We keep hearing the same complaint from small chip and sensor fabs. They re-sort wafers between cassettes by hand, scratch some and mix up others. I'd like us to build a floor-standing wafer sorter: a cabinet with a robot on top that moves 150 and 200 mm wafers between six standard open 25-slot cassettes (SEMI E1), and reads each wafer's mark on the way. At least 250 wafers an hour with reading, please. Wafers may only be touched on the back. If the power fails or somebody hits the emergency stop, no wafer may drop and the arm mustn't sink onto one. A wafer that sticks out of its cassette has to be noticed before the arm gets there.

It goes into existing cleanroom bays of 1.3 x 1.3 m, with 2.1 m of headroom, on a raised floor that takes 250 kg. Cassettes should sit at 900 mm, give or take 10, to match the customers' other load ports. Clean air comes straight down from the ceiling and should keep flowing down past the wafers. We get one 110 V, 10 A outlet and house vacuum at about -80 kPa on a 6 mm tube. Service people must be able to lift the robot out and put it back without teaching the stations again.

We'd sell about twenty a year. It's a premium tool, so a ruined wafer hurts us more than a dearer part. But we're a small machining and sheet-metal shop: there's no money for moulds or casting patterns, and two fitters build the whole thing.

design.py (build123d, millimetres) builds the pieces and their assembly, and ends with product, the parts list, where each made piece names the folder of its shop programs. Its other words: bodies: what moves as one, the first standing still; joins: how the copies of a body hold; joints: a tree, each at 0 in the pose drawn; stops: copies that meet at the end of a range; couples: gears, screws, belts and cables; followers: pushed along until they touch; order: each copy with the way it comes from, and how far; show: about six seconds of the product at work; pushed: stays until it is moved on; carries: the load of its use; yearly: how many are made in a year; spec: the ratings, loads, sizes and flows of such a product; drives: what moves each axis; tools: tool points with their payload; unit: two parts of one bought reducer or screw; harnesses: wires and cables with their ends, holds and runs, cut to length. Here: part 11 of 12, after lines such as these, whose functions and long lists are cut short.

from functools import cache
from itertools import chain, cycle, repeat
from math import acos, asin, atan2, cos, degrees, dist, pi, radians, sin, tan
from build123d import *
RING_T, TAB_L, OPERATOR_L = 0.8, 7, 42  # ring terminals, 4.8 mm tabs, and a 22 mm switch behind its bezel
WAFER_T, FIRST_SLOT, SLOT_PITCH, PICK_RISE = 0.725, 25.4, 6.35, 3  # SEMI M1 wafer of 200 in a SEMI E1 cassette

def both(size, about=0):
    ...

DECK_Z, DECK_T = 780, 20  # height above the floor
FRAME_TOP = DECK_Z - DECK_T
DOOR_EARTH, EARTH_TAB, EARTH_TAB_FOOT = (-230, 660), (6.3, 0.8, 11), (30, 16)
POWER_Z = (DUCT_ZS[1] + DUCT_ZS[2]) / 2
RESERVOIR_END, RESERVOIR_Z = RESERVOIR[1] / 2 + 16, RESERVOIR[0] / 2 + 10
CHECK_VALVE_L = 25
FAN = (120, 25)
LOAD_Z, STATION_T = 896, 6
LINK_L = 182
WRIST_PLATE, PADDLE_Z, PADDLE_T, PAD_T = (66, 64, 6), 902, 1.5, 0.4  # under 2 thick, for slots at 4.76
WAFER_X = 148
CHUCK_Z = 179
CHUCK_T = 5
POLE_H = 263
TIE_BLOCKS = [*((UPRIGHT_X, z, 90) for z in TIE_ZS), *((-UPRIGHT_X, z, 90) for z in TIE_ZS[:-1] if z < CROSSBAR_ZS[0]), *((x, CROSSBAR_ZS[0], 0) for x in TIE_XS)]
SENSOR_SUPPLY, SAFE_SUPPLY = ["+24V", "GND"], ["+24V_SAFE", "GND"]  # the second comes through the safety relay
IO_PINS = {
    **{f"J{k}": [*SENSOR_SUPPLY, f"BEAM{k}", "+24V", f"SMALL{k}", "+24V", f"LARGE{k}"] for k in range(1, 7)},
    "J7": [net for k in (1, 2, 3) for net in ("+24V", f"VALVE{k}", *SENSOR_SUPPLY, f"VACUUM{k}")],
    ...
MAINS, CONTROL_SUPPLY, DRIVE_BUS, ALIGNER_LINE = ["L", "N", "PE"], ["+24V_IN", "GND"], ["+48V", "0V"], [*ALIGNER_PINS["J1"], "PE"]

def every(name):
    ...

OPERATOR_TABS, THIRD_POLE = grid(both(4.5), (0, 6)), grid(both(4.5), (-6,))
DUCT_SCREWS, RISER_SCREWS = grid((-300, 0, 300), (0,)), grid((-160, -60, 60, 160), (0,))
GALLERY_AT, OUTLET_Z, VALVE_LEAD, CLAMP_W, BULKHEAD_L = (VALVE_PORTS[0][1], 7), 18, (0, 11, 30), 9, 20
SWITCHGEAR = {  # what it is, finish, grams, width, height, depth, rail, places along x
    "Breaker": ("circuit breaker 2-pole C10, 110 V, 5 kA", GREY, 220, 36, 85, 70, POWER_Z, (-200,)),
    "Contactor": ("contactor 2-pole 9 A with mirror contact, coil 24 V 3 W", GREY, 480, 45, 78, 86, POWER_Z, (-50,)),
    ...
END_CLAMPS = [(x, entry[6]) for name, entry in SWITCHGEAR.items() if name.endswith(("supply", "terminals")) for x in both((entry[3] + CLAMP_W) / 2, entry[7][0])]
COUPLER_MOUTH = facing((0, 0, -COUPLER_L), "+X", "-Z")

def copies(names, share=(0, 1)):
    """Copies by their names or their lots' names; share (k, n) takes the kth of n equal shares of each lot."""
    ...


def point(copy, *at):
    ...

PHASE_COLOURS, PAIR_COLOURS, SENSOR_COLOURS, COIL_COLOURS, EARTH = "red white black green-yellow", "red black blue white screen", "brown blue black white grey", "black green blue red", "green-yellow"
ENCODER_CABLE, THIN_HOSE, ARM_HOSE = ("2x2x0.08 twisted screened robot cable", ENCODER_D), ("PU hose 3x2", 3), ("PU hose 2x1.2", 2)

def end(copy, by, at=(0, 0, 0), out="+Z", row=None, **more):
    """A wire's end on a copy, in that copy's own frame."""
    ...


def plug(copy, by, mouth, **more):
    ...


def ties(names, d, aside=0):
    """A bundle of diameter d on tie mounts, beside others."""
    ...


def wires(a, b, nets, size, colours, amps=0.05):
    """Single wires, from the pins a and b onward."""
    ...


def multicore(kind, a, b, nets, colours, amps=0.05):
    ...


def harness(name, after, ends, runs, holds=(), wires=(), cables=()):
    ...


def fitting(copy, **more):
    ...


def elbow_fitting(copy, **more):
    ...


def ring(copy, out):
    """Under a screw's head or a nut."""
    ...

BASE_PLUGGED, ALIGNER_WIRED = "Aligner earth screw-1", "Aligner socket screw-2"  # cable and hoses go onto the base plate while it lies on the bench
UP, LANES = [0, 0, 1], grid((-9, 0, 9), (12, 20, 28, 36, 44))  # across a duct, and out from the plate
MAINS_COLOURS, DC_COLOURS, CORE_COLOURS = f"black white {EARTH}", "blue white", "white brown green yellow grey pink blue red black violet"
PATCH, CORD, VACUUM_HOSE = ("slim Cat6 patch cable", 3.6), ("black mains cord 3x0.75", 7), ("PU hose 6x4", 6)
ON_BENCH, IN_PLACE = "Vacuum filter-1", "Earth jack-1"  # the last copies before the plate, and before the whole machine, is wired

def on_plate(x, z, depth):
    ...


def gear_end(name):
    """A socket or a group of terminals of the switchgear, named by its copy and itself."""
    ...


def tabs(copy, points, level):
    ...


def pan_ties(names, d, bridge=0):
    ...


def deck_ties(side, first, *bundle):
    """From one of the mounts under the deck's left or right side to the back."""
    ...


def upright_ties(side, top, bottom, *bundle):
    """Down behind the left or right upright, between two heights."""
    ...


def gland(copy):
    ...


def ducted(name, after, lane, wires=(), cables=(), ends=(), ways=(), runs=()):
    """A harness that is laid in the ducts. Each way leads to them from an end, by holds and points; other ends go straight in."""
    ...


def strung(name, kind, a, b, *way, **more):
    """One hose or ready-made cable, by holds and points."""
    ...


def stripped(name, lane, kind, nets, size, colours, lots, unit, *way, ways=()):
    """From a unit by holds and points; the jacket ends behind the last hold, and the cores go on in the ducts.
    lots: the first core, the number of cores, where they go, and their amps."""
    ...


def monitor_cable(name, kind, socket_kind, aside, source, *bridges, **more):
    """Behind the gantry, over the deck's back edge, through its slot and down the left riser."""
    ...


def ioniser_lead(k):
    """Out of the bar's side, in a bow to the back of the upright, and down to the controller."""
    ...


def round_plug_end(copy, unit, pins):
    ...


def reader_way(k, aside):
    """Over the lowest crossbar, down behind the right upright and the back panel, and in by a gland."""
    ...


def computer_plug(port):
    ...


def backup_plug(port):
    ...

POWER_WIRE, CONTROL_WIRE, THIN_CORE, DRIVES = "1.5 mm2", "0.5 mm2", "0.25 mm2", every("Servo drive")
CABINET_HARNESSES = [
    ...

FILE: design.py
    harness("Door earth", "Latch grip screw-4", {"screw": ring("Deck earth screw-3", "+Y"), "tab": end("Door earth tab-1", "spade 6.3", (0, 0, EARTH_TAB[2] - TAB_L - 1), "+Z", "+X")},
            [["screw", "tab"]], wires=wires("screw.1", "tab.1", ["PE"], POWER_WIRE, EARTH)),
    harness("Wrist strap lead", IN_PLACE, {"jack": end("Earth jack-1", "lead", (-52, 0, 0), "-X"), "screw": ring("Deck earth screw-2", "-Y")},
            [["jack", (-230, -262, DECK_Z + 3), (-320, -178, DECK_Z + 4), (-362, -166, DECK_Z + 8), (-386, -170, FRAME_TOP + 5), (-372, -190, 740), "screw"]],
            cables=[multicore(("1x1 test lead", 4), "jack.1", "screw.1", ["PE"], EARTH)]),
    ducted("Fan lead", IN_PLACE, 7, wires("fan.1", "J10.1", SENSOR_SUPPLY, "AWG24", "red black", 0.2), ends={"fan": end("Fan-1", "lead", (20, FAN[0] / 2, 6), "+Y", "+X", pitch=1.6)}, ways=[["fan", pan_ties("fan", 3)]]),
    stripped("Backup cord", 5, ("mains cord 3x1.5", 8), MAINS, POWER_WIRE, MAINS_COLOURS, [(1, 3, "Mains terminals-1 backup.1", 2)], backup_plug("inlet"),
             pan_ties("left front, left back", 8, 2), ties("Riser tie mount-1, Riser tie mount-2", 8, -11)),
    strung("Computer cord", CORD, backup_plug("computer"), computer_plug("power"), pan_ties("left, middle, right", CORD[1]), amps=0.6),
    strung("Backup signal", ("USB cable", 4), backup_plug("signal"), computer_plug("backup"), pan_ties("signal left, signal middle, signal right", 4), amps=0.1),
    ducted("Backup off loop", IN_PLACE, 14, [wire for k, (a, b) in enumerate((("isolator.1", "stop.1"), ("stop.2", "backup.1"), ("backup.2", "isolator.2"))) for wire in wires(a, b, [f"REMOTE_OFF{k + 1}"], "AWG22 600 V", "orange")],
           ends={"isolator": tabs("Isolator-1", THIRD_POLE, -OPERATOR_L), "stop": tabs("Stop switch-1", THIRD_POLE, -OPERATOR_L), "backup": backup_plug("remote off")},
           ways=[["isolator", on_plate(-320, 574, 75)], ["stop", deck_ties(-1, 0, 3.5, -12), ties("Riser tie mount-4", 3.5, -12)],
                 ["backup", pan_ties("left front, left back", 3.5, 3), ties("Riser tie mount-1, Riser tie mount-2", 3.5, -5)]]),
    strung("Tool network", PATCH, computer_plug("tool"), gear_end("Network switch-1 port 3"), (290, 140, 160), pan_ties("network", PATCH[1])),
    strung("Host network", PATCH, plug("Host socket-1", "RJ45", COUPLER_MOUTH), computer_plug("host"), pan_ties("host", PATCH[1]), (235, 125, 160)),
]
GANTRY_HARNESSES = [
    monitor_cable("Monitor cord", CORD, "C13", -4, backup_plug("monitor"), pan_ties("left back, left front", CORD[1], 1), amps=0.3),
    monitor_cable("Monitor picture", ("black HDMI cable", 7), "HDMI", 4, computer_plug("picture"), pan_ties("left back, left front", 7), pan_ties("left, middle, right", 7, 1)),
    *map(ioniser_lead, range(2)),
    stripped("Ioniser cable", 9, ("4x0.25 rubber cable", 8), SAFE_SUPPLY + IO_PINS["J9"][2:], THIN_CORE, SENSOR_COLOURS,
             [(1, 1, "Control terminals-1 ioniser.2", 0.4), (2, 1, "Control terminals-1 ioniser.1", 0.4), (3, 2, "J9.3", 0.02)], round_plug_end("Controller plug-1", "Ioniser controller-1", 4),
             (550, 537, 1165), (637, 537, 1043), (578, 537, 904), (528, 530, 800), ties("Panel tie mount", 8, -8.5), gland("Wide gland-1")),
    stripped("Tower lead", 9, ("black 5x0.25 cable", 6), IO_PINS["J8"], THIN_CORE, "grey red orange green violet", [(1, 5, "J8.1", 0.17)], end("Tower pole-1", "lead", (0, 0, POLE_H), "-Z", "+X", pitch=1.2),
             point("Tower pole-1", 0, 0, -20), (540, 562, 1316), (512, 576, 1335), upright_ties(1, 1300, DECK_Z, 6, -1), ties("Panel tie mount", 6, -1), gland("Cable gland-3")),
    strung("Reader network", ("black Cat6 cable", 6), round_plug_end("Reader plug-1", "Reader-1", 8), {**gear_end("Network switch-1 port 4"), "fitted_in_place": True},
           *reader_way(1, 3), (205, 290, 165), pan_ties("network", 6, 1)),
    stripped("Reader supply", 9, ("black 2x0.5 cable", 6), CONTROL_SUPPLY, CONTROL_WIRE, SENSOR_COLOURS, [(1, 2, "Control terminals-1 reader.1", 0.35)],
             round_plug_end("Reader plug-2", "Reader-1", 4), *reader_way(2, -3)),
]
VALVE_OUTLETS = [elbow_fitting(copy, after=ON_BENCH) for copy in every("Manifold fitting")]
VACUUM_HOSES = [
    strung("House vacuum", VACUUM_HOSE, end("Vacuum bulkhead-1", "fitting", (0, 0, -BULKHEAD_L), "-Z"), end("Check valve-1", "fitting", (0, 0, CHECK_VALVE_L))),
    strung("Manifold feed", VACUUM_HOSE, end("Reservoir-1", "fitting", (0, -RESERVOIR_END, RESERVOIR_Z), "-Y"), end("Vacuum filter-1", "fitting", (0, 0, 66)), pan_ties("vacuum", 6), (-150, 320, 195)),
    *(strung(f"Robot hose {k + 1}", THIN_HOSE, VALVE_OUTLETS[k], fitting(f"Base fitting-{k + 3}"), pan_ties("robot hoses", 3, 1 - k)) for k in range(2)),
    strung("Aligner hose", ("black " + THIN_HOSE[0], THIN_HOSE[1]), fitting(*every("Aligner port"), after=BASE_PLUGGED), elbow_fitting("Manifold fitting-3"), (250, 385, 745),
           ties("Deck tie mount-14", 3, 2), ties(", ".join(every("Riser tie mount")[:-len(RISER_SCREWS) - 1:-1]), 3, -13.5), (370, 360, 190), (270, 322, 150), pan_ties("aligner hose", 3)),
]

# ================================================================ product
WELDS = [  # MIG fillets, ground flush where a panel lies
    *((rail, post) for rail in copies("Front top rail, Front low rail") for post in ("Frame post-1", "Frame post-3")),
    *((rail, post) for rail in copies("Back top rail, Back low rail") for post in ("Frame post-2", "Frame post-4")),
    *((rail, post) for k in range(2) for rail in copies("Side rail", (k, 2)) for post in copies("Frame post", (k, 2))),
    *((bearer, rail) for bearer in every("Bearer") for rail in copies("Front low rail, Back low rail")),
    *zip(every("Post cap"), every("Frame post")), *zip(every("Foot plate"), every("Frame post")), *zip(every("Door stop"), every("Frame post")[::2]),
    *((hook, "Door-1") for hook in every("Door hook")),
    ("Door earth tab-1", "Door-1")]  # spot welds
# Ring nuts, set screws and all other screws of the robot and of the chuck's drive are set with medium thread-locking compound.
BONDS = [  # epoxy, conductive under the pads; the labels, the rating plate, the mask and the window take transfer tape
    ("Deck label-1", "Deck-1"), ("Rating plate-1", "Front top rail-1"), ("Aligner label-1", "Aligner top-1"), ("Aligner mask-1", "Aligner top-1"), ("Ioniser window-1", "Ioniser bar-1"),
    *((part, f"Paddle-{k + 1}") for k in range(2) for part in copies("Channel strip, Vacuum pad, Mapping head", (k, 2)))]
PRESSES = [("Flange plug-1", "Robot flange-1"), ("Wrist grommet-1", "Wrist plate-1"), *((dowel, "Spine-1") for dowel in every("Spine dowel")),
           *zip(copies("Turn stop pin, Reach stop pin, Bridge stop pin"), copies("Drive plate, Shoulder hub, Bridge, Bridge")),
           *((dowel, seat + "-1") for lot, seat in (("Flange dowel", "Deck"), ("Housing dowel", "Carriage plate"), ("Paddle dowel", "Wrist plate")) for dowel in every(lot)),
           ("Elbow spool-1", "Elbow post-1"),
           *((bush, "Aligner top-1") for bush in every("Pin bush")), *((lamp, "Aligner cover-1") for lamp in every("Aligner lamp")),
           *((f"{joint} idler inner-1", f"{joint} idler post-1") for joint in ("Elbow", "Wrist")),
           *zip(every("End cap"), copies("Left upright, Right upright, Reader arm, Reader arm"))]
SNAPS = [*((latch, "Door-1") for latch in every("Latch housing")), ("Mains inlet-1", "Electrics plate-1"), ("Host socket-1", "Electrics plate-1"), ("Turn bush-1", "Turn pulley-1"),
         *((unit, "Mounting rail-1" if entry[6] == POWER_Z else "Mounting rail-2") for name, entry in SWITCHGEAR.items() for unit in every(name)),
         *((clamp, "Mounting rail-1" if z == POWER_Z else "Mounting rail-2") for clamp, (_, z) in zip(every("End clamp"), END_CLAMPS)),
         *zip(copies("Wire duct lid, Riser duct lid"), copies("Wire duct, Riser duct")),
         *((tie, "Crossbar-1" if not turn else "Left upright-1" if x < 0 else "Right upright-1") for tie, (x, _, turn) in zip(every("Tie block"), TIE_BLOCKS))]
CLAMPS = list(zip(copies("Union clip, Link union clip"), copies("Hose union, Link union")))
RESTS = [("Trackball-1", "Shelf-1"), ("Vacuum wand-1", "Deck-1"), ("Earth jack-1", "Deck-1")]


def hinge(name, parent, body, at, axis=UP, **more):
    return {"name": name, "type": "hinge", "on": parent, "moves": body, "at": list(at), "axis": axis, **more}


def slide(name, parent, body, at, axis=UP, **more):
    return {**hinge(name, parent, body, at, axis, **more), "type": "slide"}


def reach_to(r):
    """The shoulder's angle that sets a wafer's centre at the radius r."""
    return round(degrees(asin((r - WAFER_X) / (2 * LINK_L))), 1)


def slot_z(number):
    """The underside of the wafer in a slot of a 200 mm cassette."""
    return LOAD_Z + FIRST_SLOT + (number - 1) * SLOT_PITCH - WAFER_T / 2


def transfer(paddle, angle, r, z, way):
    """The paddle on the +x (1) or -x (-1) side goes in, rises under or sinks from a wafer that lies at the height z, and comes back."""
    before, after = (round(lift, 1) for lift in both(way * PICK_RISE / 2, z - PADDLE_Z - PADDLE_T - PAD_T))
    return [{"move": {"lift": before, "turn": angle - 180 * (paddle < 0)}, "seconds": 0.5}, {"move": {"reach": paddle * reach_to(r)}, "seconds": 0.35},
            {"move": {"lift": after}, "seconds": 0.1}, {"move": {"reach": 0}, "seconds": 0.35}]


PICK, PLACE, CHUCK_TOP = 1, -1, DECK_Z + CHUCK_Z + CHUCK_T

product = {
    "name": "Six-station wafer sorter",
    "yearly": 20,
